**Hand-over after the visit: crystal growth furnace**

The customer grows gallium arsenide for 100 mm wafers and wants a vertical gradient freeze (VGF) furnace for single crystals. Their present units lose too many crystals to uneven freezing. We expect to sell 40 a year. It is a premium product: yield and safety come before price.

**Process**
- Each crystal needs at least 120 mm at full diameter, from one seed.
- The charge melts at 1,238 °C, and the furnace must hold 25 °C above that. Arsenic pressure is then about 0.9 bar, so the charge sits in a sealed ampoule, which their people evacuate and close on their own bench.
- Temperatures must be set separately below the seed, along seed and charge, and above.
- Crystal and heat must move past each other at 1 to 10 mm/h, repeatable to 0.01 mm, and turn at up to 8 rpm.
- Runs last about a week, unattended.
- One person loads by hand. Opening for loading takes two minutes at most.

**Site**
- Floor space 1.2 x 1.2 m with doors shut, ceiling 3.2 m, bolted to concrete.
- It comes in upright through a doorway 2.1 m high, and weighs 1,000 kg at most.
- Supply: 400 V, three phases with neutral and earth, 25 A.
- Extraction: 350 m³/h to a scrubber, by a flexible hose of size 160 from above.

**Safety**
- If an ampoule cracks, the whole charge must be caught and the fume drawn off.
- Outside surfaces stay below 60 °C. Nobody may reach hot or live parts until the furnace is cool.
- IEC 60204-1 applies, and ISO 13854 for crushing gaps.

**Our means:** machine shop, sheet metal and welding, painting, electrical assembly, and the usual outside suppliers for castings, plastics, extrusions, glass, technical ceramics, circuit boards, surface treatment and standard drive parts.

The designer's answer:

**1. What the crystal asks for**

A crucible bore of 104 leaves 2 mm a side to grind to 100. With 141 mm of full diameter above a 45° cone, the charge is 7.1 kg, or 1.35 l at 5.3 kg/l. Seed and charge together are 243 mm long.

The crucible is boron nitride, 1 mm thick, because the melt must touch nothing that dopes it. The ampoule is quartz, 115 outside with a 3 mm wall. Its highest load comes before the arsenic builds up, with vacuum inside: 0.1 MPa x 57.5 / 3 = 1.9 MPa. That is little for cold quartz, but near 1,260 °C it creeps, and the crucible is only 1.5 mm away: not yet shown for a week's run.

**2. The furnace moves and the crystal stands still**

The ampoule's cone hangs 100 mm down into its support tube, so it must rise 100 mm before it can leave sideways. Its top stands at 1,025 and then reaches 1,125. The lowest edge under the furnace must clear that, which sets the stroke at 950 and leaves 14 mm.

- *Fixed furnace, sinking crystal:* the enclosure is 1,551 high and would stand permanently at its loading height, about 2.7 m tall. It fails the doorway.
- *Chosen:* the furnace travels on a column over a fixed, turning pedestal. Lowered, the machine is 1,875 high.

**3. Six zones of 110 mm**

Three zones 220 high would put the whole charge under one setting. Six zones of 110 give one below the seed, three along seed and charge, one round the ampoule's head and one above it, as long as the furnace is down. Each has 2 kW.

The element is FeCrAl wire, 3.25 mm thick and 13.5 m long. Its surface load is 2,000 W / (π x 0.325 x 1,350 cm²) = 1.45 W/cm². Run straight from 230 V at the same surface load, the wire would be only 1.5 mm thick and would oxidise through sooner. So each zone has its own 70 V transformer, at a cost of 6 x 13.5 = 81 kg that rides on the lift.

**4. A hot zone that comes apart**

- An alumina liner, bore 146, keeps the formers' dust off the ampoule.
- Round it stand ceramic fibre formers with the spirals cemented into grooves, then fibre rings out to 416.
- The stainless canister is split. Its front half comes off, and a zone slides out as a module once the liner is lifted out and the stack above is propped. In a one-piece shell, everything above would have to be lifted out first.
- Air enters through holes in the enclosure floor, passes the canister and leaves by a 159 spigot on the roof. With an estimated 3 kW of loss, 350 m³/h warms by 3,000 / 117 = 26 K.

**5. Lift: one screw, no counterweight**

The moving mass is estimated at 341 kg, or 3.3 kN. A counterweight would add as much again and take the machine past 1,000 kg.

- A 32 x 5 ball screw hangs from two angular contact bearings, so the load pulls it straight and cannot buckle it.
- A 100 W servo drives it through 25:1. 3,000 rpm / 25 x 5 mm = 10 mm/s, and one motor turn is 0.2 mm, which suits the creep. Rated thrust is 8.5 kN.
- Two size 30 rails carry four blocks. With the weight taken at the furnace axis, 414 mm in front of the screw, each block sees 3.3 kN x 414 / 164 / 2 = 4.2 kN.
- The two main posts are 152 x 102 x 6.35 steel tube. With the furnace raised they lean about 0.3 mm (ML²/2EI, with 3.3 kN x 481 mm / 2 = 0.8 kN m about each post's axis, 1.27 m up).
- A glass scale reads 0.001 mm between column and enclosure, so screw and reducer errors drop out.

**6. Pedestal**

The ampoule stands on the ground rim of a quartz tube, 100 x 94. Sized for 140 N, the tube sees 0.15 MPa in its wall. Quartz conducts little heat down, but the rim stands beside the melt and creeps too; how far the crystal sinks has still to be worked out. A 20 mm quartz rod ends 10 mm under the seed well and draws heat from the seed. A mullite jacket of 135 closes the furnace bore below the ampoule, with 5.5 mm a side to the liner.

A stepper with a 10:1 gearhead and a 3:1 toothed belt turns the hollow spindle, and the seed thermocouples leave through a slip ring.

**7. When an ampoule cracks**

A stainless pan without drain holes surrounds the bearing hub. Its fibre trough holds π x (146² − 64²) x 36 = 1.95 l. The tray's edge alone, at a radius of 65, would drop the melt only 1 mm outside the trough's inner wall. So a drip ring, turned on the tray's skirt, leads it out to 80, which is 16 mm outside that wall. The ring slopes down into the trough and so leaves 25 mm to the lowered furnace floor, as hood and pan do. The site's extraction keeps the enclosure below room pressure, and a draught switch trips the heat if that fails.

**8. Keeping people out**

- A bolt holds the door until an independent limiter finds all zones below 60 °C. Until then the lift only creeps.
- A height switch allows no heat above 250 mm of lift. Growth needs 193.
- On its lower stop the furnace floor leaves 25 mm over hood and pan, which is enough for fingers only. So a safety edge under the floor stops the lowering when it meets a hand or an arm. So far it acts only through the servo drive's limit input, where one fault can defeat it; it needs a safety relay that cuts the drive.
- Stop button, door switches, draught relay and limiter act on one two-channel safety relay.

**9. Making, at 40 a year**

- *Sheet and plate:* laser cut, bent, welded. No press tools pay.
- *Column:* welded from tube and plate, relieved, then machined in one piece, so that rail seats and drive shelf agree.
- *Enclosure:* aluminium plates, screwed, because they ride on the lift.
- *Pendant:* one extrusion serves all four sides, and printed corners join them. Its bracket is sand cast, with a cored way for the cable.
- *Fibre:* cut from board. Liner, jacket, quartz and crucible come from specialists.
- *Bought:* guides, screw, drives, bearings, scale, transformers, spirals, thermocouples, switchgear, latches, hinges.

**10. Assembly**

1. Dowel and bolt the column to the base.
2. Fit rails, blocks, the screw with its bearings, drive and saddle.
3. Fit the equipped mounting plate, cap and front cover.
4. Set the pedestal and its motor. Lay the belt over the motor's pulley and into the empty drum, and lower the spindle into its loop. Add guard, pan and hood.
5. Build the enclosure, bolt it to the saddle's arms, and lay its signal harness while it is empty.
6. Build zones and canister on the bench, bring them in from the front, then fit the transformers.
7. Fit covers, pendant, door, roof and remaining wiring. Test earthing, trips and travel.
8. Raise the furnace, bring in the support, lower the furnace, bake out.

**11. Check against the brief**

| Target | Verdict |
|---|---|
| 100 mm wafers, 120 mm length | met: bore 104, 141 mm |
| 25 °C above 1,238 °C | rated 1,280 °C; to be tested |
| Separate temperatures | met as growth starts: six zones, which then rise by up to 193 mm and leave none below the seed |
| 1 to 10 mm/h | met by gearing, 5 to 50 motor turns an hour; smooth creep to be tested |
| Repeatable to 0.01 mm | to be tested; scale reads 0.001 |
| 8 rpm | met: 10 |
| Week-long unattended runs | to be tested |
| Hand loading, two minutes | 950 / 10 = 95 s, once cool, leaves 25 s to open the guard; that, and lifting the ampoule in with 14 mm of headroom, to be tested |
| 1.2 x 1.2 m | met without the guard, which has still to be laid out: 1,115 x 1,105 at most, over the pendant's whole swing and with its lamp folded |
| Ceiling 3.2 m | met: 2,757 raised, 443 left for the hose |
| Doorway 2.1 m | met: 1,875 |
| Bolted to concrete | met: sixteen countersunk holes of 9, of which the column's foot covers two, so fourteen are used |
| 1,000 kg | met by estimate: 750 kg; a sum over the pieces comes nearer 820, which leaves 180 for rail brake and guard; to be weighed |
| 25 A | met: two zones at 9 A and 3 A for the controls make 21 A on the fullest phase |
| Extraction, size 160 | met: spigot 159; flow to be tested |
| Charge caught | volume met; drip path to be tested, also from inside the support tube, into which a cracked cone spills |
| Fume drawn off | not shown: the pan lies below the enclosure, open to the room; the guard must lead its air over the pan into the floor's holes, to be tried with smoke at 193 mm of lift |
| Surfaces below 60 °C | to be tested; door estimated below 50 |
| No access while hot | missed from below: the gap under the furnace is open, and as it rises a hand can reach the tray and the lower jacket while they are hot; the door is bolted. A locked guard that lets the cooling air in must close the gap up to 250 mm of lift until all zones are below 60 °C |
| ISO 13854 | 25 mm over hood and pan suits fingers; missed for hands, which rely on the safety edge; from 300 mm of lift down, where 335 are still left for a head, the furnace must lower only with that guard shut |
| IEC 60204-1 | to be tested |
| Price | not costed |

Trade-offs I accept, save where a change is named:
- One screw and the motor's brake hold the furnace while the operator works below it. There is no second catch, and the coupling is rated 25 N m against a peak of 22. A spring-closed brake on the rails must be added that catches and holds the 3.3 kN alone.
- The blocks are only 164 apart, which keeps the rails short but costs stiffness.
- The wire runs near 1,320 °C against a rating of 1,400, so spirals are wear parts.
- A new belt means lifting out support, pan and spindle.
- There is no pressure vessel, so compounds with a higher vapour pressure, such as indium phosphide, are excluded.

Rail brake and guard are not in the model below yet; all six points hold up its release:
1. Size the rail brake for the falling furnace and lengthen the rails for it, as the blocks leave it only about 50 mm.
2. Lay out the guard round the lowered furnace, within the 1.2 m.
3. Pour a trial over the drip ring, and one into the support tube.
4. Ask the customer whether the seed needs heat from below to the end.
5. Work out the creep of ampoule and support tube over a week, and thicken their walls if it is too much.
6. Wire the safety edge to its safety relay.

design.py (build123d, millimetres) builds the pieces and their assembly, and ends with product, the parts list, where each made piece names the folder of its shop programs. Its other words: bodies: what moves as one, the first standing still; joins: how the copies of a body hold; joints: a tree, each at 0 in the pose drawn; stops: copies that meet at the end of a range; couples: gears, screws, belts and cables; order: each copy with the way it comes from, and how far; show: about six seconds of the product at work; stands: false if it is held, hung or bolted down; mounted: what a wall, door or bench holds; bends: pressed aside as the other moves; carries: the load of its use; yearly: how many are made in a year; spec: the ratings, loads, sizes and flows of such a product; drives: what moves each axis; tools: tool points with their payload; unit: two parts of one bought reducer or screw; harnesses: wires and cables with their ends, holds and runs, cut to length; fills: oil, gas, sand, potting or vacuum in a vessel, not drawn. Part 1 of 9:

FILE: design.py
"""VGF single crystal growth furnace: a six-zone furnace that a column lifts over a turning pedestal."""

import math
from collections import namedtuple
from functools import cache
from itertools import pairwise

from build123d import *


# ---------------------------------------------------------------- stock and standards
GA20, GA16, GA14, GA13, GA11 = 0.91, 1.52, 1.9, 2.28, 3.04
PL5, PL6, PL8, PL10, PL13, PL16, PL19, PL25 = 4.76, 6.35, 7.94, 9.53, 12.7, 15.88, 19.05, 25.4
PITCH = {3: 0.5, 4: 0.7, 5: 0.8, 6: 1, 8: 1.25, 10: 1.5, 12: 1.75, 16: 2}
CLEAR = {3: 3.4, 4: 4.5, 5: 5.5, 6: 6.6, 8: 9, 10: 11, 12: 13.5}
COUNTERBORE = {3: 6.5, 4: 8, 5: 10, 6: 11, 8: 15, 10: 18, 12: 20}
CAP_HEAD = {3: (5.5, 3, 2.5), 4: (7, 4, 3), 5: (8.5, 5, 4), 6: (10, 6, 5), 8: (13, 8, 6), 10: (16, 10, 8), 12: (18, 12, 10)}
BUTTON_HEAD = {3: (5.7, 1.65, 2), 4: (7.6, 2.2, 2.5), 5: (9.5, 2.75, 3), 6: (10.5, 3.3, 4)}
NUT = {4: (7, 3.2), 5: (8, 4.7), 12: (18, 6)}
Bearing = namedtuple("Bearing", "bore outside width")
BEARING_25, BEARING_50 = Bearing(25, 52, 15), Bearing(50, 80, 16)
BUTTON_HOLE = 22.3  # IEC 60947-5-1
X, Y, Z = Vector(1, 0, 0), Vector(0, 1, 0), Vector(0, 0, 1)
NEAR, FAR = SIDES = (-1, 1)

# ---------------------------------------------------------------- base and column
BASE_L, BASE_W, BASE_CORNER, DECK = 1050, 730, 5, PL19
ANCHOR_X, ANCHOR_Y, ANCHOR_D, ANCHOR_SINK = (370, 513), (218, 353), 9, 12
HALF = 285  # half the width of column and enclosure
REAR, FRONT, COLUMN_TOP, CAP_X = 75, 410, 1761, 437
FOOT_T = 18  # faced after welding
FOOT_TOP, HEAD_Z, CAP_TOP = DECK + FOOT_T, COLUMN_TOP - PL13, COLUMN_TOP + PL16
POST_X, POST_Y, POST_WALL, POST_R = (168.6, 321), (HALF - PL13 - 101.6, HALF - PL13), 6.35, 9.5
REAR_POST, LIGHT_WALL = 50.8, 3.175
TIE_X, TIE_H, TIE_Z = (225, 250.4), 50.8, (270, 920, 1570)
EDGE_X, FOOT_X, TONGUE = 300, 335, 130  # edge plates, and the foot with its tongue
HEAD_WINDOW, HEAD_WINDOW_X, WELD_LAND = (285, 230, 12), 237, 9
COVER_X, SEAM_Z, COVER_Y = (REAR - GA14, 393), 900, HALF + GA14
COVER_SCREW_X, LOWER_SCREW_Z, UPPER_SCREW_Z = (85, 387), (46, 331, 612, 887), (914, 1167, 1444, 1721)
CABLE_GATE_X, CABLE_GATE_Z = (338, 374), 64
STRIP_RETURN, STRIP_SCREW_X, STRIP_SCREW_Z = 12, 400, [1740 - 342 * k for k in range(6)]
LABEL_X, LABEL_Z, LABEL_SIZE, LABEL_PITCH, RIVET_HOLE = 241.5, 1004, (110, 64), (100, 54), 3.1
PEG_AT, PEG_D, PEG_L = ((292, 805), (209, 705)), 9.525, 55
ARM_L, ARM_D, ARM_LEAN, EYE_W, EYE_L = 188, 7.938, 2.5, 14, 19  # lengths from the pivot
ARM_SPIGOT, ARM_SEAT, PIVOT_D, PIVOT_L, PIVOT_HEAD, PIVOT_THREAD = (6.02, 9), (6, 11), 6, 10, (10, 4.5, 3), (5, 9.5)  # the pivot is a shoulder screw ISO 7379
SCALE_CABLE_D, ARM_CLAMP_H, ARM_CLAMP_WALL, ARM_CLAMP_REACH, ARM_CLAMP_SCREW_X = 5, 10, 1.6, 13, -9.5
ARM_CLAMP_BORE, ARM_CLAMP_EARS, ARM_CLAMP_FILLET, CABLE_BEHIND = 8, (3, 6), 2, 6.4  # the cable lies against the back of the arm
INLET_TOP, INLET_AT, NETWORK_AT, FILTER_Z, FILTER_CUTOUT, GLAND_HOLE = 230, (-150, 75), (152, 130), 400, 125, 32.3
ISOLATOR_AT, ISOLATOR_CUTOUT, KNOB_HOLE = (84, 162, 620), 56, 64  # IEC 60204-1: the handle is 0.6 m high or more
ISOLATOR_PLATE, ISOLATOR_WEB, ISOLATOR_FOOT = 80, 43.5, 16  # its bracket
SERVICE_Z, SERVICE_WINDOW, SERVICE_LAP = 400, (180, 600), 18  # in the front cover
CLINCH_BODY, CLINCH_SHANK, CLINCH_Z = {4: 7.9, 5: 8.7}, {4: 5.4, 5: 6.4}, (-0.9, 2)  # self-clinching nuts M4 and M5
COMB_AT, COMB_PITCH = ((206, 0, 195), (182, 0, 1625)), 12
COMB_H, COMB_FOOT, COMB_SLOT, COMB_SLOTS = 30, 22, (14, 6), 26
CLAMP_AT, CLAMP_HOLES, CONDUIT_D = ((372, -175), (515, -107)), ((-11, 23), (11, 10)), 14
CLAMP_SIZE, CLAMP_SLIT = (62, 16, 36), 1.5
COLUMN_FAN_X, FAN_PITCH, FAN_H, GUARD_WIRE = 160, 105, 25, 1.6
GRILLE_SLOTS, GRILLE_SLOT_W, GRILLE_PITCH = (66, 102, 112, 102, 66), 11.5, 22
EYE_BOLT_D, EYE_BOLT_CLEAR, EYE_BOLT_X, EYE_BOLT_Y = 16, 18, 390, 180  # DIN 580, near the centre of mass
DOWEL_D, DOWEL_L, DOWEL_SEAT, DOWEL_SLIP = 8, 24, 7.98, 8.03  # pressed into the base

# ---------------------------------------------------------------- door of the electrical bay
BAY_HALF, BAY_GAP, BAY_DOOR_RIM = HALF - REAR_POST, 3, 15  # the door lies flush between the rear posts
BAY_DOOR_W, BAY_DOOR_H = 2 * (BAY_HALF - BAY_GAP), HEAD_Z - INLET_TOP - 2 * BAY_GAP
SEAL_W, SEAL_T, SEAL_SQUEEZE, SEAL_MARGIN = 9, 5, 1.5, 0.5
JAMB_W, JAMB_T, JAMB_X = 25.4, 3, REAR + BAY_DOOR_RIM + SEAL_T - SEAL_SQUEEZE
SILL_Z, BAY_SWITCH_Y, BAY_EARTH_Y, BAY_EARTH_Z = (220, 258), -70, 175, (246, 400)
LOCK_Y, LOCK_Z, LOCK_HOLE, LOCK_FLATS = -185, (610, 1370), 22.5, 20.2
LOCK_GRIP, CAM_L, CAM_T, CAM_SQUARE = JAMB_X + JAMB_T - REAR, 35, 4, 8

# ---------------------------------------------------------------- lift
LIFT = (-10, 950)
RAIL_X, RAIL_Y, RAIL_Z, RAIL_L, RAIL_PITCH, GUIDE_H = 335, 220, 160, 1320, 80, 45
PAD_W, PAD_END, RAIL_W, BLOCK_W, SHOULDER = 50.8, 10, 28, 60, 3  # rails and near blocks lie against shoulders
BLOCK_Z = (270, 434)
SADDLE_X, SADDLE_Y, SADDLE_Z = (RAIL_X + GUIDE_H - SHOULDER, 404), 255, (214, 493.4)
BLOCK_SEAT_Y = {NEAR: BLOCK_W / 2 - RAIL_Y, FAR: RAIL_Y - BLOCK_W / 2 - 1}
SLING_D, SLING_AT = 22, (90, 460)
ARM_Y, ARM_Z = 150, (250, 480)
ARM_SLOT_W, ARM_SLOT_Z, LIP_FOOT, LIP_T = 31, (ARM_Z[0] + LIFT[0] - 20, ARM_Z[1] + LIFT[1] + 20), (5, 10), 1
SCREW_X, SCREW_LEAD, REDUCTION = 312, 5, 25
NUT_Z, NUT_PCD, NUT_BORE = (226, 280), 65, 50.2
NUT_BRACKET_W, NUT_BRACKET_BACK, NUT_BRACKET_CORNER = 140, 44, 30
FOOT_FLANGE, FOOT_HUB, FOOT_PCD = (106, 12), (68, 33), 86  # diameter and height
ABUTMENT_D, ABUTMENT_T, PRELOAD_H, CIRCLIP_GROOVE, CIRCLIP_Z = 44, 7, 3, (55, 2.2), 27.3
PILOT_PLAY, SPACER_PLAY = 0.04, 0.1
SHELF_Z, THRUST_Z, STOOL_Z, STOOL_PCD = (1300, 1324), 1307, 1340, 96
THRUST_TOP, SPACER_D, SPACER_L = THRUST_Z + 2 * BEARING_25.width, 31, 17
SCREW_LOCKNUT, KEY_W, KEY_L, KEY_DEPTH, KEY_Z = (25, 38, 12), 6, 22, 3.5, (14, 50)  # keys DIN 6885 A
STOOL_FLANGE, STOOL_WAIST, STOOL_BORE, REDUCER_PILOT, REDUCER_PCD, WINDOW_D = (114, 12), 76, 64, (80, 4), 100, 25
COUPLING_L, COUPLING_BORES, COUPLING_HUB, COUPLING_TURN = 64, (20, 22), 22, 60  # so turned, its screws point at the stool's windows
SHELF_W, SHELF_FRONT, SHELF_BORE, SHELF_GATE = 139.7, 60, 70, 36
FOOT_BEARING_Z, COUPLING_Z, REDUCER_Z, SERVO_Z = FOOT_TOP + 12, 1370, 1450, 1580
HUB_Z = (COUPLING_HUB / 2, COUPLING_L - COUPLING_HUB / 2)
WINDOW_Z = [COUPLING_Z + z - STOOL_Z for z in HUB_Z]
SERVO_FLANGE, SERVO_PILOT, SERVO_PCD, SERVO_SHAFT = (40, 5), 30, 46, (8, 25)
SERVO_OUTLETS, SERVO_OUTLET_X = (86, 110), -32  # power and encoder, above the servo's flange
GREASE_AT, GREASE_OUTLETS = (-125, 318), ((1, 0), (-1, 0), (1, 14), (-1, 14), (-1, -14))  # side and height: to the four blocks and the nut
NIPPLE_AT = (400, -75, 197)  # lower than the enclosure's floor, behind the service panel
LOWER_STOP_AT, UPPER_STOP_AT, STOP_FLATS, STOP_STUD, STOP_RELIEF = (392, 100), (352, 57), 19.05, (12, 16), (9.4, 3.5)
LIMIT_X, LIMIT_Y, LIMIT_Z = SADDLE_X[0] - 35, 135, (SADDLE_Z[0] + LIFT[0] + 4, SADDLE_Z[1] + LIFT[1] - 4)
LIMIT_LEG, LIMIT_NOSE, LIMIT_W, LIMIT_HOLE = 80, 16, 30, 12.5
HEIGHT_AT, HEIGHT_SIZE, HEIGHT_PITCH = (215, 470), (40, 68, 20), 54  # the height switch sees the enclosure's back for the first 250 of the lift
GROMMET_Z, GROMMET_HOLE, GROMMET_BORE, GROMMET_LIP = 130, 10, 6, (13, 1.5)

# ---------------------------------------------------------------- linear scale
SCALE_X, SCALE_Y, SCALE_Z = (364, 398), (-312, -290), (172, 1291)
READER_X, READER_Z = (398.5, 428.3), (234, 308)
READER_HOLE_X, READER_HOLE_Z = 467, [251 + 55 * k for k in range(3)]  # in the side plate; the bracket takes the lower two
READER_LEG_X, READER_BRACKET_Z, READER_LEGS, READER_SPACER_Z = READER_X[1] + PL13, (238, 325), (52, 36), (4, 70)

# ---------------------------------------------------------------- enclosure and door
BACK_X, SEAM_X, DOOR_X = 440, 777, 790
FLOOR_Z, ROOF_TOP, INNER = 214, 1765, HALF - PL13
FLOOR_TOP, ROOF_Z, BACK_SPLIT = FLOOR_Z + PL25, ROOF_TOP - PL10, 490
FLOOR_BORE, VENT_D, VENT_R, VENTS = 160, 11, (145, 180), 30
ROOF_PORT, HATCH_D = 220, 260
EXHAUST_D, EXHAUST_WALL, EXHAUST_H = 159, GA16, 40  # EN 1506 size 160, for the hose of the site's extraction
DRAUGHT_AT, DRAUGHT_D, DRAUGHT_PITCH, DRAUGHT_PORT = (735, INNER, 365), 60, 72, 6
SAFETY_EDGE_R, SAFETY_EDGE_SIZE, SAFETY_EDGE_END, EDGE_LEAD_X, EDGE_LEAD_HOLE = 245, (15, 25), 445, 770, 14  # under the floor
NOSE_X, NOSE_R, NOSE_FILLET = 803, 268, 4  # the round end of floor and roof, inside the door's swing
DOOR_LIP, RIB_W, RIB_Z, RIB_TIE_ANGLES = 10, 25, (246, 900, 1746), range(26, 180, 32)
RIB_END, RIB_TIE_HOLE, RIB_TIE_EDGE = 20, 5, 9
DOOR_STRIP_W, DOOR_STRIP_T, DOOR_SQUEEZE, KEEPER_TAKE_UP = 8, 3, 1, 3
DOOR_STRIP_X = SEAM_X + DOOR_SQUEEZE - DOOR_STRIP_T
LATCH_Z, HANDLE_Z, HANDLE_PITCH = (341, 1018, 1658), 994, 117
KEEPER_ANGLE, HANDLE_ANGLE, STUD_ANGLE, KEEPER_PITCH = 2, 3.4, 9.5, 20
LEVER_PIVOT, BAIL_PIVOT, BAIL_NOSE = (-28, 9.5), (-40, 7.5), 10.5  # along the panel from the seam, and out of it
INTERLOCK_Z, INTERLOCK_PITCH, DOOR_EARTH_Z = 1536, 38, 428
SWITCH_W, SWITCH_L, SWITCH_H, SWITCH_GAP, SWITCH_REACH = 14, 50, 21, 4, 39
INTERLOCK_PLATE_X, INTERLOCK_PLATE_W = (-36, 46), 52
DOOR_LOCK_X, DOOR_LOCK_H, DOOR_LOCK_GAP = (-7, 24), 26, 2  # the lock stands above the middle rib
BOLT_AT, BOLT_SECTION, BOLT_REACH, BOLT_STROKE, BOLT_EYE = (13, 13), (8, 10), 7, 8, 15  # its bolt, and the rib's eye
HINGE_Z, HINGE_OUT, DOOR_SWING = (400, 990, 1580), 7, 110
BOX_AT, BOX_PORT, BOX_STRIP, BOX_GLAND = ((147, COVER_Y, 1010), (530, HALF, 410)), (53, 40), (-22, 0), (25, 36)  # terminal boxes of the hanging cables
LOOP_D = 16.8
CABLE_BUSH_HOLE, CABLE_BUSH_BORE, CABLE_BUSH_L, CABLE_BUSH_FLANGE, CABLE_BUSH_GRIP = 24, 18, 15, (30, 2), 0.3

# ---------------------------------------------------------------- heater transformers
TOROID_D, TOROID_H, TOROID_EDGE, TOROID_X, TOROID_Z, TOROID_PITCH = 180, 100, 18, 610, 640, 186
TOROID_TERMINAL_R, TOROID_TERMINAL_Z, TOROID_TERMINAL_W, TOROID_TURN = 107, (60, 82), 30, 225  # the secondary's terminals lie over a bush in the side plate
CASING_X, CASING_Z, CASING_DEPTH, CASING_FOOT, CASING_SCREW_Z = (474, 728), (491, 1690), 115, 16, [530 + 373 * k for k in range(4)]
CASING_SLOT, CASING_SLOT_PITCH, CASING_SLOTS = (100, 8), (112, 16), (2, 9)  # a field of vents before each transformer, for its 60 W at full load

# ---------------------------------------------------------------- hot zone
AXIS_X = 726
FOOT_D, FOOT_H, FOOT_SEAT, CAN_R, CAN_FLANGE_R, CAN_BOLT_R, SHACKLE_HOLE = 25.4, 20, (25.8, 2), 210, 240, 226, 12
CAN_SEAM_R, CAN_SEAM_ENDS, CAN_SEAM_SCREW_R, CAN_SEAM_SCREW_Z, CAN_FRONT_GAP = 232, (15, 40), 223, [35 + 184 * k for k in range(6)], 1.5  # the shell's halves meet at two flanges
HEARTH_COLLAR_D, HEARTH_COLLAR_SEAT, HEARTH_LEAD_IN, PLUG_CAP_R = (220, 145), 5, 4, 100
STAY_W, STAY_H, STAY_NOSE, STAY_GAP, STAY_PIN = 36, 36, 12, 10, (11.112, 22)  # the gap is room for the canister to grow
CAN_Z = FLOOR_TOP + FOOT_H + PL8
ZONES, FIBRE_T, LEAD_RING_T, END_LAYERS = 6, 50, 30, 4  # the insulation is stacked from board
ZONE_H, HEARTH_H = FIBRE_T + 2 * LEAD_RING_T, END_LAYERS * FIBRE_T
CAN_H = 2 * HEARTH_H + ZONES * ZONE_H
SHELL_H = CAN_H - PL6
LINER_R, LINER_BORE, FORMER_R, FIBRE_R = 80, 73, (86, 150), 208
SPIRAL_R, SPIRAL_D, SPIRAL_Z, SPIRAL_SPAN = 96, 17, (15, 41, 69, 95), 332
GROOVE_R, GROOVE_W, LEAD_Z = 105, 17.5, (SPIRAL_Z[0], SPIRAL_Z[-1])
COUPLE_ANGLE = SPIRAL_SPAN / 2 - 180  # the terminals face the door; the thermocouples enter midway between the spirals' ends
FIBRE_PLAY, CEMENT_GAP, CROSSING_D = 0.25, 0.1, 14
BUSH_SEAT, LEAD_PORT, SHELL_PORT, COUPLE_PORT = 12.2, 16, 20, 13  # a bush sits in its insulator, a thermocouple in its boss; the other ports let the stack settle
BUSH_D, BUSH_BORE, BUSH_END = 12, 8, 12
TAIL_D, TAIL_END, TERMINAL_Z, TERMINAL_X, TERMINAL_W = 6, 37, (26, 50), (-9, 5), 10  # z runs out from the canister
STEATITE_Z, STEATITE_X, STEATITE_W, STEATITE_FOOT, STEATITE_PITCH = (22, 54), (-13, 15), 15, (28, 6), 22
TERMINAL_MIDDLE, CLAMPING_PITCH = sum(TERMINAL_Z) / 2, 12
BOSS_D, BOSS_H, BOSS_SPIGOT, BOSS_BORE, COUPLE_SCREW_Z = 22.225, 20, 14, 10.1, 12
SHEATH_D, SHEATH_GAP, HOLDER_D, HOLDER_END, HOLDER_HEAD = 6, 4, 10, -12, (22, 24)  # the gap is from the tip to the liner, cold
RAIL_R, RAIL_ANGLES, RAIL_LEGS = (243, 263), (45, -36), (0, 7, 13)  # lead rails of heaters and thermocouples; the slots at which they have a leg
RAIL_LEG_W, RAIL_END, RAIL_SLOT, RAIL_FOOT_ANGLE, RAIL_FOOT_L = 20, 15, (10, 4), 8, 20
RAIL_SLOT_Z = [CAN_Z + HEARTH_H - 60 + k * ZONE_H / 2 for k in range(2 * ZONES + 2)]

# ---------------------------------------------------------------- pedestal and charge
PEDESTAL, PEDESTAL_TOP = 320, DECK + PL13
DRUM_R, DRUM_WALL, DRUM_TOP, DRUM_SEAT, SLIP_RING_BORE = 109, 13, 114, 2, 33
DRUM_SEAT_R, HEAD_SEAT_H = (DRUM_R + 0.12, DRUM_R - DRUM_WALL - 1), 10
GATE_W, GATE_H, GATE_R = 104, 58, 10  # for belt and cable
FINGER_GAP = 25  # ISO 13854: left over hood and pan when the lift is on its lower stop
HOOD_X, HOOD_Y, HOOD_TOP = (457, 565), (-100, 135), FLOOR_Z + LIFT[0] - FINGER_GAP
SPINDLE_BEARING_Z, PULLEY_Z, BELT_Z = (112, 166), 54, 57.5
HEAD_HUB_D, HEAD_BORE, HEAD_FLANGE_T, HEAD_PILOT_H = 104, 73, 10, 3
SPINDLE_END_Z, SPINDLE_SHOULDER, SPINDLE_RELIEF, SPINDLE_LOCKNUT = 52, 58, (47.6, 3), (50, 70, 14)
PULLEY_BORE, PULLEY_W, PULLEY_HUB, NOSE_T, NOSE_GROOVE, TRAY_SCREW_Z = 40, 22, (60, 12), 16, (82, 6.5), -7.5
TRAY_D, TRAY_SKIRT, SOCKET_D, SOCKET_H, SOCKET_LINER_T = 130, (104, 14), 103, 70, 1.6
DRIP_RING = (80, 12, 2.5)  # radius, fall and thickness; it too leaves the finger gap to the lowered floor
PAN_D, PAN_H, PAN_CORNER, PAN_BORE, PAN_NECK, PAN_MAT_T = 318, FIBRE_T + GA16, 3, HEAD_HUB_D + 1, (114.3, 111.1), 3
PAN_LINER_R, PAN_ROOM_R, PAN_ROOM_H = (58, 154), (64, 146), 36  # holds 1.9 l; the frozen charge takes 1.4
BRIDGE_Y, BRIDGE_W, MOTOR_PILOT, BELT_TAKE_UP = (46, 84), 56, 22.5, 3  # the motor's bracket
GUARD_Y, GUARD_L, GUARD_H, HOOD_FOOT, HOOD_GATE_H = (56, 74), 61, 60, 16, 72
MOTOR_X, MOTOR_Z, PULLEY_TEETH = 512, 93, (24, 72)  # HTD 5M belt
TRAY_Z, SUPPORT_Z, SUPPORT_L = 200, 212, 520
SEED_COUPLE_R, SEED_COUPLE_D, SEED_COUPLE_SEAT, SEED_COUPLE_GROOVE, SEED_COUPLE_TAIL = 13, 4, 4.2, 7, 3
SEED_COUPLE_L = {"Seed thermocouple": 485, "Middle seed thermocouple": 465, "Lower seed thermocouple": 445}  # their tips lie along the seed
SPINDLE_BORE, SPINDLE_NOSE, SPINDLE_MOUTH = 22, 86, (34, 15)
FLAT_X, FLAT_Z, FLAT_W = 19, PULLEY_Z + PULLEY_W + PULLEY_HUB[1] / 2, 10
ROTOR_D, DRIVE_PIN, DRIVE_PIN_Z, DRIVE_SLOT, DRIVE_SLOT_R = 16, (4, 18), 56, (10, 10), 4.5  # the slip ring's rotor floats in the spindle, which drives it by one pin
SUPPORT_R, SUPPORT_SEAT, COOLING_ROD = (47, 50), 2, (20, 410)  # the rod ends 10 under the seed well
JACKET_R, JACKET_H, JACKET_LEAD_IN, JACKET_PAD_H, JACKET_PAD_END = (52.5, 67.5), 175, 3, 40, 8  # the jacket ends below the core's vents
CORE_R, CORE_RIM, CORE_BORE, CORE_LAYERS, CORE_HEAD_H, CORE_HOLLOW = 46.7, 44.7, 21, 8, 110, 70
CORE_VENT_D, CORE_VENTS = 18, [(30 + 30 * (k % 2), 30 * k) for k in range(12)]  # height and angle of each
AMPOULE_Z, AMPOULE_R, AMPOULE_H, QUARTZ_WALL = SUPPORT_Z + SUPPORT_L - 100, 57.5, 330, 3
CAP_H, CAP_CORNER, STEM_R, STEM_L, STEM_ROOT = 45, 35, 7, 18, 4
CONE_APEX, AMPOULE_WELL_R = 51, 9
CRUCIBLE_R, CRUCIBLE_WELL_R, CRUCIBLE_Z, CRUCIBLE_WALL = 53, 5, (6, 310), 1
SEED_Z, CHARGE_TOP, CHARGE_PLAY = (CRUCIBLE_Z[0] + CRUCIBLE_WALL, 57), 250, 0.05
OXIDE_D, OXIDE_H = 100, 6.5

# ---------------------------------------------------------------- pendant
SWIVEL_X, SWIVEL_Y, PENDANT_TOP, PENDANT_TURN = 272, -392, 1613, 40
PENDANT_W, PENDANT_H, PENDANT_D, RIM, RIM_EDGE, RIM_CORNER = 250, 300, 130, 24, 5, 8
NECK_AT, LAMP_AT, AERIAL_AT = (35, -75), (-65, -65), (-15, -62)  # across the pendant and behind its face
BRACKET_W, BRACKET_Z, BRACKET_FLANGE_Z, BRACKET_WALL = 84, (1647, 1703), (1641, 1737), -COVER_Y - SWIVEL_Y
BRACKET_HEAD_D, BRACKET_ROOT_W, BRACKET_ARM_Z, BRACKET_EDGE, BRACKET_SLOPE = 80, 50, (14, 70), 6, 16
FLANGE_T, FLANGE_CORNER, FLANGE_EDGE, BRACKET_BOLT_PITCH, BRACKET_BORE_Z = 12, 9, 2, (60, 76), sum(BRACKET_FLANGE_Z) / 2
FLANGE_Y, (FLANGE_LOW, FLANGE_HIGH) = BRACKET_WALL - FLANGE_T, (z - BRACKET_Z[0] for z in BRACKET_FLANGE_Z)
DRAFT, CAST_FILLET, CAST_STOCK, FLANGE_CROWN = 1.5, 3, 2, 2.6
BOLT_SEAT, BOLT_SEAT_R = (42, 21), 7  # the cut that skims a corner of the flange square for a bolt's head
BOLT_SEAT_AT = [(s * (BRACKET_BOLT_PITCH[0] / 2 + BOLT_SEAT_R), FLANGE_Y - BOLT_SEAT[1] / 2) for s in SIDES]
BOLT_SEAT_Z = [(FLANGE_LOW + FLANGE_HIGH) / 2 + s * (BRACKET_BOLT_PITCH[1] / 2 - BOLT_SEAT_R) for s in SIDES]
PASSAGE_W, PASSAGE_H, PASSAGE_R = (54, 30), 36, 10  # cored through the bracket's arm: its width at the swivel and at the wall
NECK_D, NECK_GROOVE, NECK_GROOVE_DOWN = 76, (74, 2), 10
BRACKET_CAP_D, BRACKET_CAP_H, BRACKET_CAP_EDGE = 77, (7, 10, 5), 3  # its height at the front, in the middle and at the back
CATCH_Z, CATCH_GROOVE, BARB, BARB_L, CATCH_T, CATCH_ARC, CAP_COLLAR, CAP_PLAY = 39, (70, 4), 0.6, 3, 2, 20, 3, 0.3  # the cap's collar and its two catches
BRACKET_BORE, NECK_BORE, SWIVEL_BORES, SWIVEL_FLOOR = 25, 22, (68, 45.1), 12
JOURNAL_D, WASHER_D, WASHER_T, THRUST_WASHER = 45, 67, 2, (65, 1)
DISC_SPRING, DISC_SPRINGS, DISC_CONE, SPRING_SEAT = (61.5, 40.5, 0.7), 3, 0.5, (40, 2.4)  # nested: 3.2 high when free, 530 N as fitted
SPRING_Z = SWIVEL_FLOOR + WASHER_T + THRUST_WASHER[1]
RETAINER_D, RETAINER_PCD, RETAINER_Z = 50, 31, SPRING_Z + SPRING_SEAT[1]
PENDANT_WAY, SCREEN_CUTOUT, GRIP_SEAT = (28, 32), (132, 80), (12, 13)
STOP_R, STOP_ARC, STOP_GROOVE, STOP_PIN_SIZE, STOP_PIN_SEAT = 29, (15, 105), (6.35, 6), (6, 20), 5.98
PORTS, PORT_DEPTH, PORT_D, PORT_WEB, PORT_SLIT = ((10, 22), (10, PENDANT_D - 22)), 14, (11, 4.2), 7, 2  # the extrusion's screw ports
PENDANT_WALL, PENDANT_LIPS, FACE_INSET, BACK_INSET, LAMP_HOLE, AERIAL_THREAD = 4, (9, 8), 18, 12, 12, 6
FACE_Z, SCREEN_Y, BUTTON_X, BUTTON_Y = -2.2, 45, (-71, 0, 71), (-44, -90)
GRIP_X, GRIP_Y, GRIP_Z, GRIP_D, GRIP_ARM_R = -197, 84, -34, 17.462, 4
GRIP_ARM_T, GRIP_ARM_BACK, GRIP_ARM_ARCS = 22, ((40, 37), (-3, 26), (-10.5, 14)), (95, 13.5)
KNUCKLE_H = 51

# ---------------------------------------------------------------- electrical bay
PANEL_HALF, PANEL_Z = 165, (240, 1600)
DIN_ROWS = ((0, 330, 276), (0, 510, 276), (0, 740, 276), (-69, 1000, 138), (0, 1205, 276), (50, 1420, 176))  # middle, height and length of each rail
DUCT_Z, DUCT_L, DUCT_W, DUCT_H, MAIN_DUCT_H = (410, 610, 870, 1110, 1300), 277, 40, 60, 80
RISER_X, RISER_Z, RISER_W = 152.5, (300, 1350), 25
SLOT_W, SLOT_PITCH, DUCT_FIXING_L = 14, 25, 12
SHORT_COVER_L, RISER_COVER_Z = 150, ((300, 900), (1140, 1350))  # the wires to the terminal box rise between these covers
BOARD_AT, BOARD_SIZE, BOARD_PITCH, BOARD_T, BOARD_CORNER = (70, 1000), (130, 100), (60, 90), 1.6, 2
EARTH_STUD_AT, STUD_D, STUD_L, STUD_FLANGE, LOCK_WASHER, LUG_T, LAN_X = (30, 160), 5, 12, (12, 1.5), (10, 5.3, 0.6), 1, 52
CLIP_T, CLIP_W, CLIP_REACH, CLIP_Z = 0.8, 10, 8, 425
ZONE_NUMBERS = range(1, ZONES + 1)

# Switchgear: its tags and their places along the row, width, height and depth, how high the wires enter, and the upper and lower terminals from the left.
Gear = namedtuple("Gear", "row tags size entry upper lower what grams finish")
LOWER_FIELD = "H13 H14 H23 H24 A1 A2 B1 B2 SCREEN1 1P 1N 2P 2N 3P 3N SCREEN2 LIM+ LIM- LIM 5V 0V A B SCREEN3 D11 D12 D21 D22"
UPPER_FIELD = "FAN+ FAN- LIM+ LIM- LIM 24V 0V PE A B S11 S12 S21 S22 R13 R14 ON OFF UP DOWN E23 E24 RED AMBER GREEN"
WAYS = " ".join(map(str, range(1, 13)))
GEAR = {
    "Supply terminals": Gear(0, {"XS": -117}, (41, 50, 48), 24, "L1 L2 L3 N PE", "l1 l2 l3 n pe", "terminal blocks 5 x 6 mm2 800 V", 70, "grey plastic"),
    "Neutral terminals": Gear(0, {"XN": -60}, (66, 50, 48), 24, "IN 1 2 3 4 5 6 7 8", "", "bridged terminal blocks 9 x 6 mm2 800 V", 100, "blue plastic"),
    "Earth terminals": Gear(0, {"XE": 3}, (58, 50, 48), 24, "IN 1 2 3 4 5 6 7 8 9 plate", "column 10 11 12 13 panel", "earth terminal block, 17 ways up to 6 mm2", 180, "green plastic"),
    "Lower terminals": Gear(0, {"X1": 85}, (104, 50, 48), 24, LOWER_FIELD, LOWER_FIELD.lower(), "terminal blocks 28 x 1.5 mm2", 130, "grey plastic"),
    "Main breaker": Gear(1, {"Q1": -110}, (54, 80, 76), 36, "1 3 5", "2 4 6", "circuit breaker 3-pole C25 400 V", 350, "white plastic"),
    "Contactor": Gear(1, {"K1": -59, "K2": 114}, (45, 80, 92), 36, "1 3 5 21 A1", "2 4 6 22 A2", "contactor 3-pole 32 A 400 V with twin clamps and mirror contact, coil 24 V 5 W",
                      480, "dark grey plastic"),
    "Fuse holder": Gear(1, {f"F{k}": 18 * k - 45 for k in ZONE_NUMBERS}, (17.5, 80, 66), 24, "1", "2", "fuse holder with fuse 10 x 38 gR 12 A 500 V", 65, "white plastic"),
    "Control breaker": Gear(1, {"Q2": 81.5}, (18, 80, 76), 36, "1", "2", "circuit breaker 1-pole C6 230 V", 120, "white plastic"),
    "Thyristor controller": Gear(2, {f"V{k}": 46 * k - 161 for k in ZONE_NUMBERS}, (44, 110, 125), 40, "+ -", "T1 L1",
                                 "thyristor power controller 230 V 20 A with heat sink and delayed triggering for a transformer load, input 24 V", 520, "black plastic"),
    "Power supply": Gear(3, {"G1": -117}, (40, 125, 120), 40, "+1 +2 -1 -2", ". . . . . PE N L", "power supply 230 V to 24 V 5 A", 600, "aluminium"),
    "Temperature limiter": Gear(3, {"B1": -71}, (48, 90, 105), 44, " ".join(f"{k}+ {k}-" for k in ZONE_NUMBERS), "A1 A2 13 14 23 24 33 34 43 44",
                                "safety temperature limiter, six type R channels, two trip contacts and two release contacts below 60 C, 24 V 3 W", 320, "grey plastic"),
    "Safety relay": Gear(3, {"KS": -23}, (45, 100, 118), 44, "A1 A2 S11 S21 S34 13 23 33", "S12 S22 S33 14 24 34 41 42", "safety relay 24 V 2 W, two channels", 190, "yellow plastic"),
    "Draught relay": Gear(4, {"K3": -131}, (12.5, 90, 82), 44, "A1 13 23", "A2 14 24", "force-guided relay 24 V 0.7 W, two make contacts", 60, "grey plastic"),
    "Thermocouple module": Gear(4, {"A2": -91.4, "A3": -27.2}, (64, 90, 82), 44, "L+ M FE", " ".join(f"{k}+ {k}-" for k in range(1, 9)),
                                "thermocouple input module, 8 channels, 24 V 2 W, on the controller's side bus", 220, "dark grey plastic"),
    "Controller": Gear(4, {"A1": 70}, (130, 90, 82), 44, "L+ M Q0 Q1 Q2 Q3 Q4 I2 I3 I4 I5 I6 I7 Q5 Q6 Q7 A B", "Q8 Q9 Q10 Q11 Q12 Q13 Q14 I8 I9 I0 I1 I10 I11 I12 . .",
                       "programmable controller 24 V 12 W with counter, RS-485 and Ethernet", 480, "dark grey plastic"),
    "Potential terminals": Gear(5, {"XP": -15, "XM": 29}, (42, 50, 48), 34, "", WAYS, "bridged terminal blocks 12 x 1.5 mm2", 60, "orange plastic"),
    "Upper terminals": Gear(5, {"X2": 94}, (87.5, 50, 48), 24, UPPER_FIELD.lower(), UPPER_FIELD, "terminal blocks 25 x 1.5 mm2", 115, "grey plastic"),
}
AMPLIFIERS = {
    "Servo drive": Gear(5, {"T1": -110}, (54, 130, 130), 40, "", "PE L N . 24V 0V BRK PUL DIR SON ALM POT NOT FAST", "servo drive 230 V 100 W", 800, "dark grey plastic"),
    "Stepper drive": Gear(5, {"T2": -60}, (34, 98, 76), 44, "", "V+ 0V PUL DIR A1 A2 B1 B2", "stepper drive 24 V 3 A", 230, "black plastic"),
}
# The zone board's plugs: place across the board, upper or lower edge, and the net on each pin.
BOARD_PLUGS = {
    "J1": (13, 1, ["+24V", "0V", "HEAT_ENABLE"]),
    "J2": (-30, 1, [f"FIRE{k}" for k in ZONE_NUMBERS]),
    "J3": (-30, -1, [net for k in reversed(ZONE_NUMBERS) for net in (f"GATE{k}", "0V")]),
    "J4": (43, 1, ["BAY_FAN", "0V", "PENDANT_24V", "0V", "UPPER_24V", "0V"]),
    "J5": (30, -1, ["LOWER_24V", "0V", "+5V", "0V"]),
    "J6": (-10.5, 1, ["SCALE_B", "SCALE_A"]),
    "J7": (12.5, -1, ["COUNT_A", "COUNT_B"]),
}


def facing(at, out, across=None):
    """A place whose z points out of a face."""
    return Plane(at, x_dir=across, z_dir=out).location


# ---------------------------------------------------------------- where the modules stand
SCREW_AXIS, FURNACE_AXIS = Pos(SCREW_X, 0, 0), Pos(AXIS_X, 0, 0)
SWIVEL = Pos(SWIVEL_X, SWIVEL_Y, 0)
PENDANT = SWIVEL * Pos(0, 0, PENDANT_TOP) * Rot(0, 0, PENDANT_TURN) * facing((0, 0, 0), -Y, X) * Pos(-NECK_AT[0], -PENDANT_H / 2, -NECK_AT[1])
BAY, REAR_FACE = facing((TIE_X[0] - GA13, 0, 0), -X, -Y), facing((COVER_X[0], 0, 0), -X, -Y)
LATCHES = [facing((SEAM_X, -HALF, z), -Y, X) for z in LATCH_Z]
HINGES = [facing((SEAM_X, HALF, z), Y, -X) for z in HINGE_Z]
BOXES = [facing(at, Y, -X) for at in BOX_AT]
ZONE_PLACES = [FURNACE_AXIS * Pos(0, 0, CAN_Z + HEARTH_H + k * ZONE_H) for k in range(ZONES)]
LEAD_PLACES = [zone * facing((CAN_R, 0, z), X, Y) for zone in ZONE_PLACES for z in LEAD_Z]
COUPLE_PLACES = [zone * Rot(0, 0, COUPLE_ANGLE) * facing((CAN_R, 0, ZONE_H / 2), X, Y) for zone in ZONE_PLACES]
END_RINGS = [FURNACE_AXIS * Pos(0, 0, CAN_Z + z + k * FIBRE_T) for z in (0, CAN_H - HEARTH_H) for k in range(END_LAYERS)]
LEAD_RINGS = [zone * Pos(0, 0, k * ZONE_H) * Rot(180 * k, 0, 0) for zone in ZONE_PLACES for k in (0, 1)]
CAN_PORTS = ((SHELL_PORT, LEAD_PLACES), (BOSS_SPIGOT + 0.06, COUPLE_PLACES))
TRANSFORMERS = [facing((TOROID_X, HALF, TOROID_Z + k * TOROID_PITCH), Y, -X) * Rot(0, 0, TOROID_TURN) for k in range(ZONES)]
CASING = facing((sum(CASING_X) / 2, HALF, sum(CASING_Z) / 2), Y, -X)
BOX_TOPS, WALL_BUSHES = [box * facing((-BOX_GLAND[0], 80, BOX_GLAND[1]), Y, X) for box in BOXES], [at * Pos(TOROID_TERMINAL_R, 0) for at in TRANSFORMERS]
PROFILES = [PENDANT * Rot(0, 0, 90 * k) * facing((0, (PENDANT_H, PENDANT_W)[k % 2] / 2, 0), X, -Y) for k in range(4)]
CORNERS = [PENDANT * Rot(0, 0, 90 * k) * Pos((PENDANT_W, PENDANT_H)[k % 2] / 2 - RIM, (PENDANT_H, PENDANT_W)[k % 2] / 2 - RIM, 0) for k in range(4)]
NECK, LAMP, AERIAL = (PENDANT * facing((x, PENDANT_H / 2, z), Y, X) for x, z in (NECK_AT, LAMP_AT, AERIAL_AT))
BUTTONS = [PENDANT * Pos(x, y, FACE_Z) for y in BUTTON_Y for x in BUTTON_X]
GRIP_ARMS = [PENDANT * Pos(GRIP_X, s * GRIP_Y, GRIP_Z) * Rot(90 - 90 * s, 0, 0) for s in SIDES]
LIMITS = [Pos(LIMIT_X, LIMIT_Y, z) for z in LIMIT_Z]
PEGS = [facing((x, -COVER_Y, z), -Y, X) for x, z in PEG_AT]
ARM_PIVOT = PEGS[0] * Pos(0, 0, PEG_L + PIVOT_L)
ARM_EYE = ARM_PIVOT * Pos(0, 0, -PIVOT_L / 2) * Rot(0, 0, ARM_LEAN)
CABLE_ARM = ARM_EYE * facing((0, -ARM_L, 0), Y, X)  # at the tip, with y toward the column
LABEL = facing((LABEL_X, -COVER_Y, LABEL_Z), -Y, X)
FAN = Pos(COLUMN_FAN_X, 0, COLUMN_TOP)
FAN_GUARD = FAN * Pos(0, 0, -FAN_H - GUARD_WIRE)
SERVICE_PANEL, DRAUGHT_SWITCH = facing((FRONT + GA16, 0, SERVICE_Z), X, Y), facing(DRAUGHT_AT, -Y, Z)
HEIGHT_SWITCH, GROMMET = (facing((FRONT + GA16, HEIGHT_AT[0], z), X, Y) for z in (HEIGHT_AT[1], GROMMET_Z))


def on_door(angle, z):
    return Pos(DOOR_X, 0, z) * Rot(0, 0, angle) * facing((0, -HALF, 0), -Y, X)


def both(x, y, z):
    return {s: Pos(x, s * y, z) for s in SIDES}


# Each piece's own origin in the machine.
BASE, FOOT, HEAD, CAP = Pos(BASE_L / 2, 0, 0), Pos(REAR, 0, DECK), Pos(REAR, 0, HEAD_Z), Pos(REAR, 0, COLUMN_TOP)
MAIN_POSTS, REAR_POSTS = both(sum(POST_X) / 2, sum(POST_Y) / 2, FOOT_TOP), both(REAR + REAR_POST / 2, HALF - REAR_POST / 2, FOOT_TOP)
EDGE_PLATES, STRIPS, RAILS = both(FRONT, HALF, DECK), both(CAP_X, HALF, DECK), both(RAIL_X, RAIL_Y, RAIL_Z)
LOWER_COVERS, UPPER_COVERS = both(COVER_X[0], HALF, DECK), both(COVER_X[0], HALF, SEAM_Z)
TIES = [Pos(sum(TIE_X) / 2, 0, z) for z in TIE_Z]
SHELF, FRONT_COVER = SCREW_AXIS * Pos(0, 0, SHELF_Z[0]), Pos(FRONT, 0, DECK)
SLOT_LIPS = [Pos(FRONT + GA16 + LIP_FOOT[0] / 2, s * ARM_Y, 0) * Rot(0, 0, turn) for s in SIDES for turn in (0, 180)]
SADDLE, NUT_BRACKET, ARMS = Pos(SADDLE_X[0], 0, SADDLE_Z[0]), SCREW_AXIS * Pos(0, 0, NUT_Z[0]), both(SADDLE_X[1], ARM_Y, ARM_Z[0])
FOOT_HOUSING, THRUST_HOUSING, STOOL = (SCREW_AXIS * Pos(0, 0, z) for z in (FOOT_TOP, SHELF_Z[1], STOOL_Z))
REDUCER, SERVO = (SCREW_AXIS * Pos(0, 0, z) for z in (REDUCER_Z, SERVO_Z))
COUPLING = SCREW_AXIS * Pos(0, 0, COUPLING_Z) * Rot(0, 0, COUPLING_TURN)
KEYS = [COUPLING * facing((0, KEY_DEPTH - d / 2, z), -Y, Z) for d, z in zip(COUPLING_BORES, KEY_Z)]
LOCKNUTS = [SCREW_AXIS * Pos(0, 0, THRUST_TOP + SPACER_L), FURNACE_AXIS * facing((0, 0, SPINDLE_BEARING_Z[0]), -Z, X)]
BLOCKS = [Pos(RAIL_X, s * RAIL_Y, z) * Rot(180 * k, 0, 0) for k, z in enumerate(BLOCK_Z) for s in SIDES]
GREASE_BLOCK = facing((SADDLE_X[0], *GREASE_AT), -X, -Y)
SCALE, READER = Pos(SCALE_X[0], -COVER_Y, SCALE_Z[0]), Pos(READER_X[1], sum(SCALE_Y) / 2, READER_Z[0])
READER_BRACKET = Pos(READER_LEG_X, -HALF, READER_BRACKET_Z[0])
FLOOR, ROOF, HATCH = (FURNACE_AXIS * Pos(0, 0, z) for z in (FLOOR_Z, ROOF_Z, ROOF_TOP))
LOWER_BACK, UPPER_BACK, SIDE_PLATES = Pos(BACK_X, 0, FLOOR_TOP), Pos(BACK_X, 0, BACK_SPLIT), both(BACK_X, HALF, FLOOR_Z)
DOOR, HANDLE, KEEPERS = Pos(DOOR_X, 0, FLOOR_Z), on_door(HANDLE_ANGLE, HANDLE_Z), [on_door(KEEPER_ANGLE, z) for z in LATCH_Z]
BAY_DOOR, SILL = facing((REAR, 0, (INLET_TOP + HEAD_Z) / 2), -X, -Y), Pos(JAMB_X, 0, SILL_Z[0])
JAMBS, LINTEL = both(JAMB_X + JAMB_T / 2, BAY_HALF - JAMB_W / 2, SILL_Z[1]), facing((JAMB_X + JAMB_T / 2, JAMB_W - BAY_HALF, HEAD_Z - JAMB_W / 2), Y, X)
BAY_HINGES, LOCKS = [facing((REAR, BAY_HALF - BAY_GAP / 2, z), -X, Y) for z in HINGE_Z], [facing((REAR, LOCK_Y, z), -X, -Y) for z in LOCK_Z]
FILTER, SAFETY_EDGE = facing((REAR, 0, FILTER_Z), -X, -Y), Pos(DOOR_X, 0, FLOOR_Z)
INTERLOCKS = [facing((SEAM_X, -INNER, z), Y, X) for z in (INTERLOCK_Z, RIB_Z[1] + GA11 + DOOR_LOCK_GAP + SWITCH_L / 2)]
DOOR_LOCK = INTERLOCKS[1] * Pos(SWITCH_REACH, 0, GA11)
BOLT = DOOR_LOCK * facing((BOLT_AT[0], SWITCH_L / 2, BOLT_AT[1]), Y, X)
SWITCHES = [INTERLOCKS[0] * Pos(SWITCH_REACH, 0, GA11), facing((JAMB_X + GA11, BAY_SWITCH_Y, SILL_Z[1] - SWITCH_W / 2), X, Z)]
MAGNETS = [on_door(STUD_ANGLE, INTERLOCK_Z), facing((REAR, BAY_SWITCH_Y, SILL_Z[1] + SWITCH_GAP + SWITCH_W / 2), -X, Z)]
CAN, CAN_FLOOR, CAN_RING, CAN_LID = (FURNACE_AXIS * Pos(0, 0, CAN_Z + z) for z in (0, -PL8, SHELL_H, CAN_H))
STAYS = [CAN_LID * Rot(0, 0, turn) * Pos(0, -INNER, GA11 + STAY_GAP) for turn in (0, 180)]
STAY_PINS = [stay * Pos(0, INNER - CAN_BOLT_R) for stay in STAYS]
PEDESTAL_PLATE, DRUM, BEARING_HEAD, TRAY, SUPPORT, AMPOULE = (FURNACE_AXIS * Pos(0, 0, z) for z in (DECK, PEDESTAL_TOP - DRUM_SEAT, DRUM_TOP, TRAY_Z, SUPPORT_Z, AMPOULE_Z))
SLIP_RING, PAN = FURNACE_AXIS * Pos(0, 0, PEDESTAL_TOP), BEARING_HEAD * Pos(0, 0, HEAD_FLANGE_T + PAN_MAT_T + GA16)
JACKETS = [SUPPORT * Pos(0, 0, SOCKET_H + k * JACKET_H) for k in range(2)]
JACKET_PADS = [at * Pos(0, 0, z) * Rot(0, 0, 120 * k) for at in JACKETS for z in (JACKET_PAD_END, JACKET_H - JACKET_PAD_END - JACKET_PAD_H) for k in range(3)]
SEED_COUPLES = [TRAY * Rot(0, 0, 120 * k) * Pos(SEED_COUPLE_R, 0, -SEED_COUPLE_TAIL) for k in range(3)]
FOOT_DOWELS, PEDESTAL_DOWELS = [Pos(100, s * 205, DECK) for s in SIDES], [PEDESTAL_PLATE * Pos(-135, s * 105) for s in SIDES]
MOTOR_FOOT, MOTOR, BELT_GUARD = Pos(MOTOR_X, 0, DECK), Pos(MOTOR_X, 0, MOTOR_Z), Pos(AXIS_X - PEDESTAL / 2, 0, PEDESTAL_TOP)
MOTOR_PULLEY, SPINDLE_PULLEY = Pos(MOTOR_X, 0, PULLEY_Z), FURNACE_AXIS * Pos(0, 0, PULLEY_Z)
WALL_BRACKET, BRACKET_FLANGE = SWIVEL * Pos(0, 0, BRACKET_Z[0]), facing((SWIVEL_X, -COVER_Y, BRACKET_BORE_Z), -Y, X)
CAP_SEAT = Plane(Pos(0, 0, BRACKET_Z[1] - BRACKET_Z[0]) * Rot(BRACKET_SLOPE, 0, 0))  # in the bracket, whose origin the cap shares

JOURNAL = WALL_BRACKET * Rot(0, 0, STOP_ARC[0] + PENDANT_TURN)
STOP_PIN, RETAINER = JOURNAL * Pos(STOP_R, 0, STOP_GROOVE[1] - 0.5 - STOP_PIN_SIZE[1]), JOURNAL * Pos(0, 0, RETAINER_Z)
COMBS, CONDUIT_CLAMPS = [Pos(at) for at in COMB_AT], [Pos(x, y, DECK) for x, y in CLAMP_AT]
DIN_RAILS, BOARD = [BAY * Pos(x, z) for x, z, _ in DIN_ROWS], BAY * Pos(*BOARD_AT, 12 - GA13)
UNITS = {tag: BAY * Pos(x, DIN_ROWS[gear.row][1]) for gear in (GEAR | AMPLIFIERS).values() for tag, x in gear.tags.items()}
BOARD_HOLES = [(k * BOARD_PITCH[0], s * BOARD_PITCH[1] / 2) for k in (-1, 0, 1) for s in SIDES]
CROSS_DUCTS, RISERS = [BAY * Pos(0, z) for z in DUCT_Z], {s: BAY * Pos(-s * RISER_X, sum(RISER_Z) / 2) * Rot(0, 0, 90) for s in SIDES}
RISER_COVERS = [BAY * Pos(-RISER_X, sum(span) / 2) * Rot(0, 0, 90) for span in RISER_COVER_Z]
LEAD_RAILS, TIE_MOUNT = [FURNACE_AXIS * Rot(0, 0, angle) for angle in RAIL_ANGLES], PENDANT * facing((PENDANT_W / 2 - 4, 20, -PENDANT_D / 2), -X, Z)
PRIMARY_MOUNTS = [facing((497, HALF, at.position.Z - 10), Y, X) for at in TRANSFORMERS]
HEIGHT_MOUNTS = [*[facing((FRONT + GA16, HEIGHT_AT[0], z), X, Y) for z in (350, 200)], facing((290, POST_Y[0], 110), -Y, Z)]
TIE_MOUNTS = [TIE_MOUNT, *PRIMARY_MOUNTS, *HEIGHT_MOUNTS]
CLIPS = {  # by their bore; x points to the screw
    4: [facing((SADDLE_X[0], y, GREASE_AT[1] + z), -X, way) for y, z, way in ((40, 0, -Z), (30, 14, Z), (170, 14, Z))],
    5: [facing((762, -INNER, z), Y, -X) for z in (1100, 1400)],
    6: [PEDESTAL_PLATE * facing((-120, 0, PL13), Z, Y)],
    8: [*[facing((762, -INNER, z), Y, -X) for z in (550, 800)], facing((620, INNER, CLIP_Z), -Y, Z)],
    10: [facing((POST_X[0], y, z), -X, way) for y, way, heights in ((220, -Y, (230, 380, 530, 675)), (186, Y, (340, 480))) for z in heights],
    12: [facing((755, INNER, at.position.Z), -Y, Z) for at in WALL_BUSHES],
    14: [facing((BACK_X + PL25, y, CLIP_Z), X, Z) for y in (90, -90)] + [facing((x, -INNER, CLIP_Z), Y, Z) for x in (560, 740)],
}
EARTH_STUDS = [REAR_FACE * facing((*EARTH_STUD_AT, -GA14), -Z), facing((REAR + GA16, BAY_EARTH_Y, BAY_EARTH_Z[1]), X)]
EARTH_WASHERS = [stud * Pos(0, 0, STUD_FLANGE[1] + LUG_T) for stud in EARTH_STUDS]
ISOLATOR, INLET, NETWORK = facing(ISOLATOR_AT, -X, -Y), REAR_FACE * Pos(*INLET_AT), REAR_FACE * Pos(*NETWORK_AT)


# ---------------------------------------------------------------- screws: each set places its screws and the holes for them
class Screws:
    """Like screws that go in at one step. Heads bear on the points, which lie in each of the places; grip is what they pass before their thread."""

    sets = []

    def __init__(self, kind, d, length, grip, points, out=Z, places=(Location(),)):
        self.kind, self.d, self.length, self.grip, self.name = kind, d, length, grip, f"{kind} screw M{d}x{length}"
        self.seats = [place * facing(point, out) for place in places for point in points]
        before = sum(len(other.seats) for other in Screws.sets if other.name == self.name)
        self.copies = [f"{self.name}-{before + k + 1}" for k in range(len(self.seats))]
        Screws.sets.append(self)


def ring(r, z, n=4, start=45):
    return [(r * math.cos(a), r * math.sin(a), z) for a in (math.radians(start + 360 * k / n) for k in range(n))]


def square(w, h, z):
    return [(i * w / 2, j * h / 2, z) for i in SIDES for j in SIDES]


def each_side(kind, d, length, grip, y, points):
    return {s: Screws(kind, d, length, grip, [(x, s * y, z) for x, z in points], s * Y) for s in SIDES}


LOWER_COVER_SCREWS = each_side("Button", 4, 8, GA14, COVER_Y, [(x, z) for x in COVER_SCREW_X for z in LOWER_SCREW_Z])
UPPER_COVER_SCREWS = each_side("Button", 4, 8, GA14, COVER_Y, [(x, z) for x in COVER_SCREW_X for z in UPPER_SCREW_Z])
COVER_TOP_SCREWS = each_side("Button", 4, 8, GA14, COVER_Y, [(sum(COVER_SCREW_X) / 2, COLUMN_TOP + 9)])
STRIP_SCREWS = each_side("Button", 4, 8, GA16, HALF + GA16, [(STRIP_SCREW_X, z) for z in STRIP_SCREW_Z])
SCALE_SCREWS = Screws("Cap", 5, 30, 19 + GA14, [(sum(SCALE_X) / 2, -COVER_Y - 19, z) for z in (SCALE_Z[0] + 8, SCALE_Z[1] - 8)], -Y)
READER_SCREWS = Screws("Cap", 4, 25, PL5 + PL13, [(PL13 + PL5, 0, z) for z in (14, 60)], X, [READER])
READER_BRACKET_SCREWS = Screws("Cap", 6, 12, PL5, [(READER_HOLE_X, -HALF - PL5, z) for z in READER_HOLE_Z[:2]], -Y)
ARM_CLAMP_SCREW = Screws("Cap", 3, 10, ARM_CLAMP_EARS[0] + CLAMP_SLIT, [(ARM_CLAMP_SCREW_X, -ARM_CLAMP_EARS[0], ARM_CLAMP_H / 2)], -Y, [CABLE_ARM])
SIDE_BOLTS = each_side("Cap", 8, 20, 4.2, INNER + 4.2, [(BACK_X + PL13, 469 - 63 * k) for k in range(4)] + [(462 + 63 * k, FLOOR_Z + PL13) for k in range(5)])
SIDE_BACK_SCREWS = each_side("Black", 4, 20, PL13, HALF, [(BACK_X + PL6, 1739 - 205 * k) for k in range(6)])
SIDE_ROOF_SCREWS = each_side("Black", 4, 20, PL13, HALF, [(465 + 94 * k, ROOF_Z + PL5) for k in range(4)])
LATCH_SCREWS = Screws("Cap", 4, 16, PL13, [(-86, 0, -PL13), (-52, 0, -PL13)], -Z, LATCHES)
KEEPER_SCREWS = Screws("Button", 4, 8, 1.5, [(0, s * KEEPER_PITCH / 2, 1.5) for s in SIDES], places=KEEPERS)
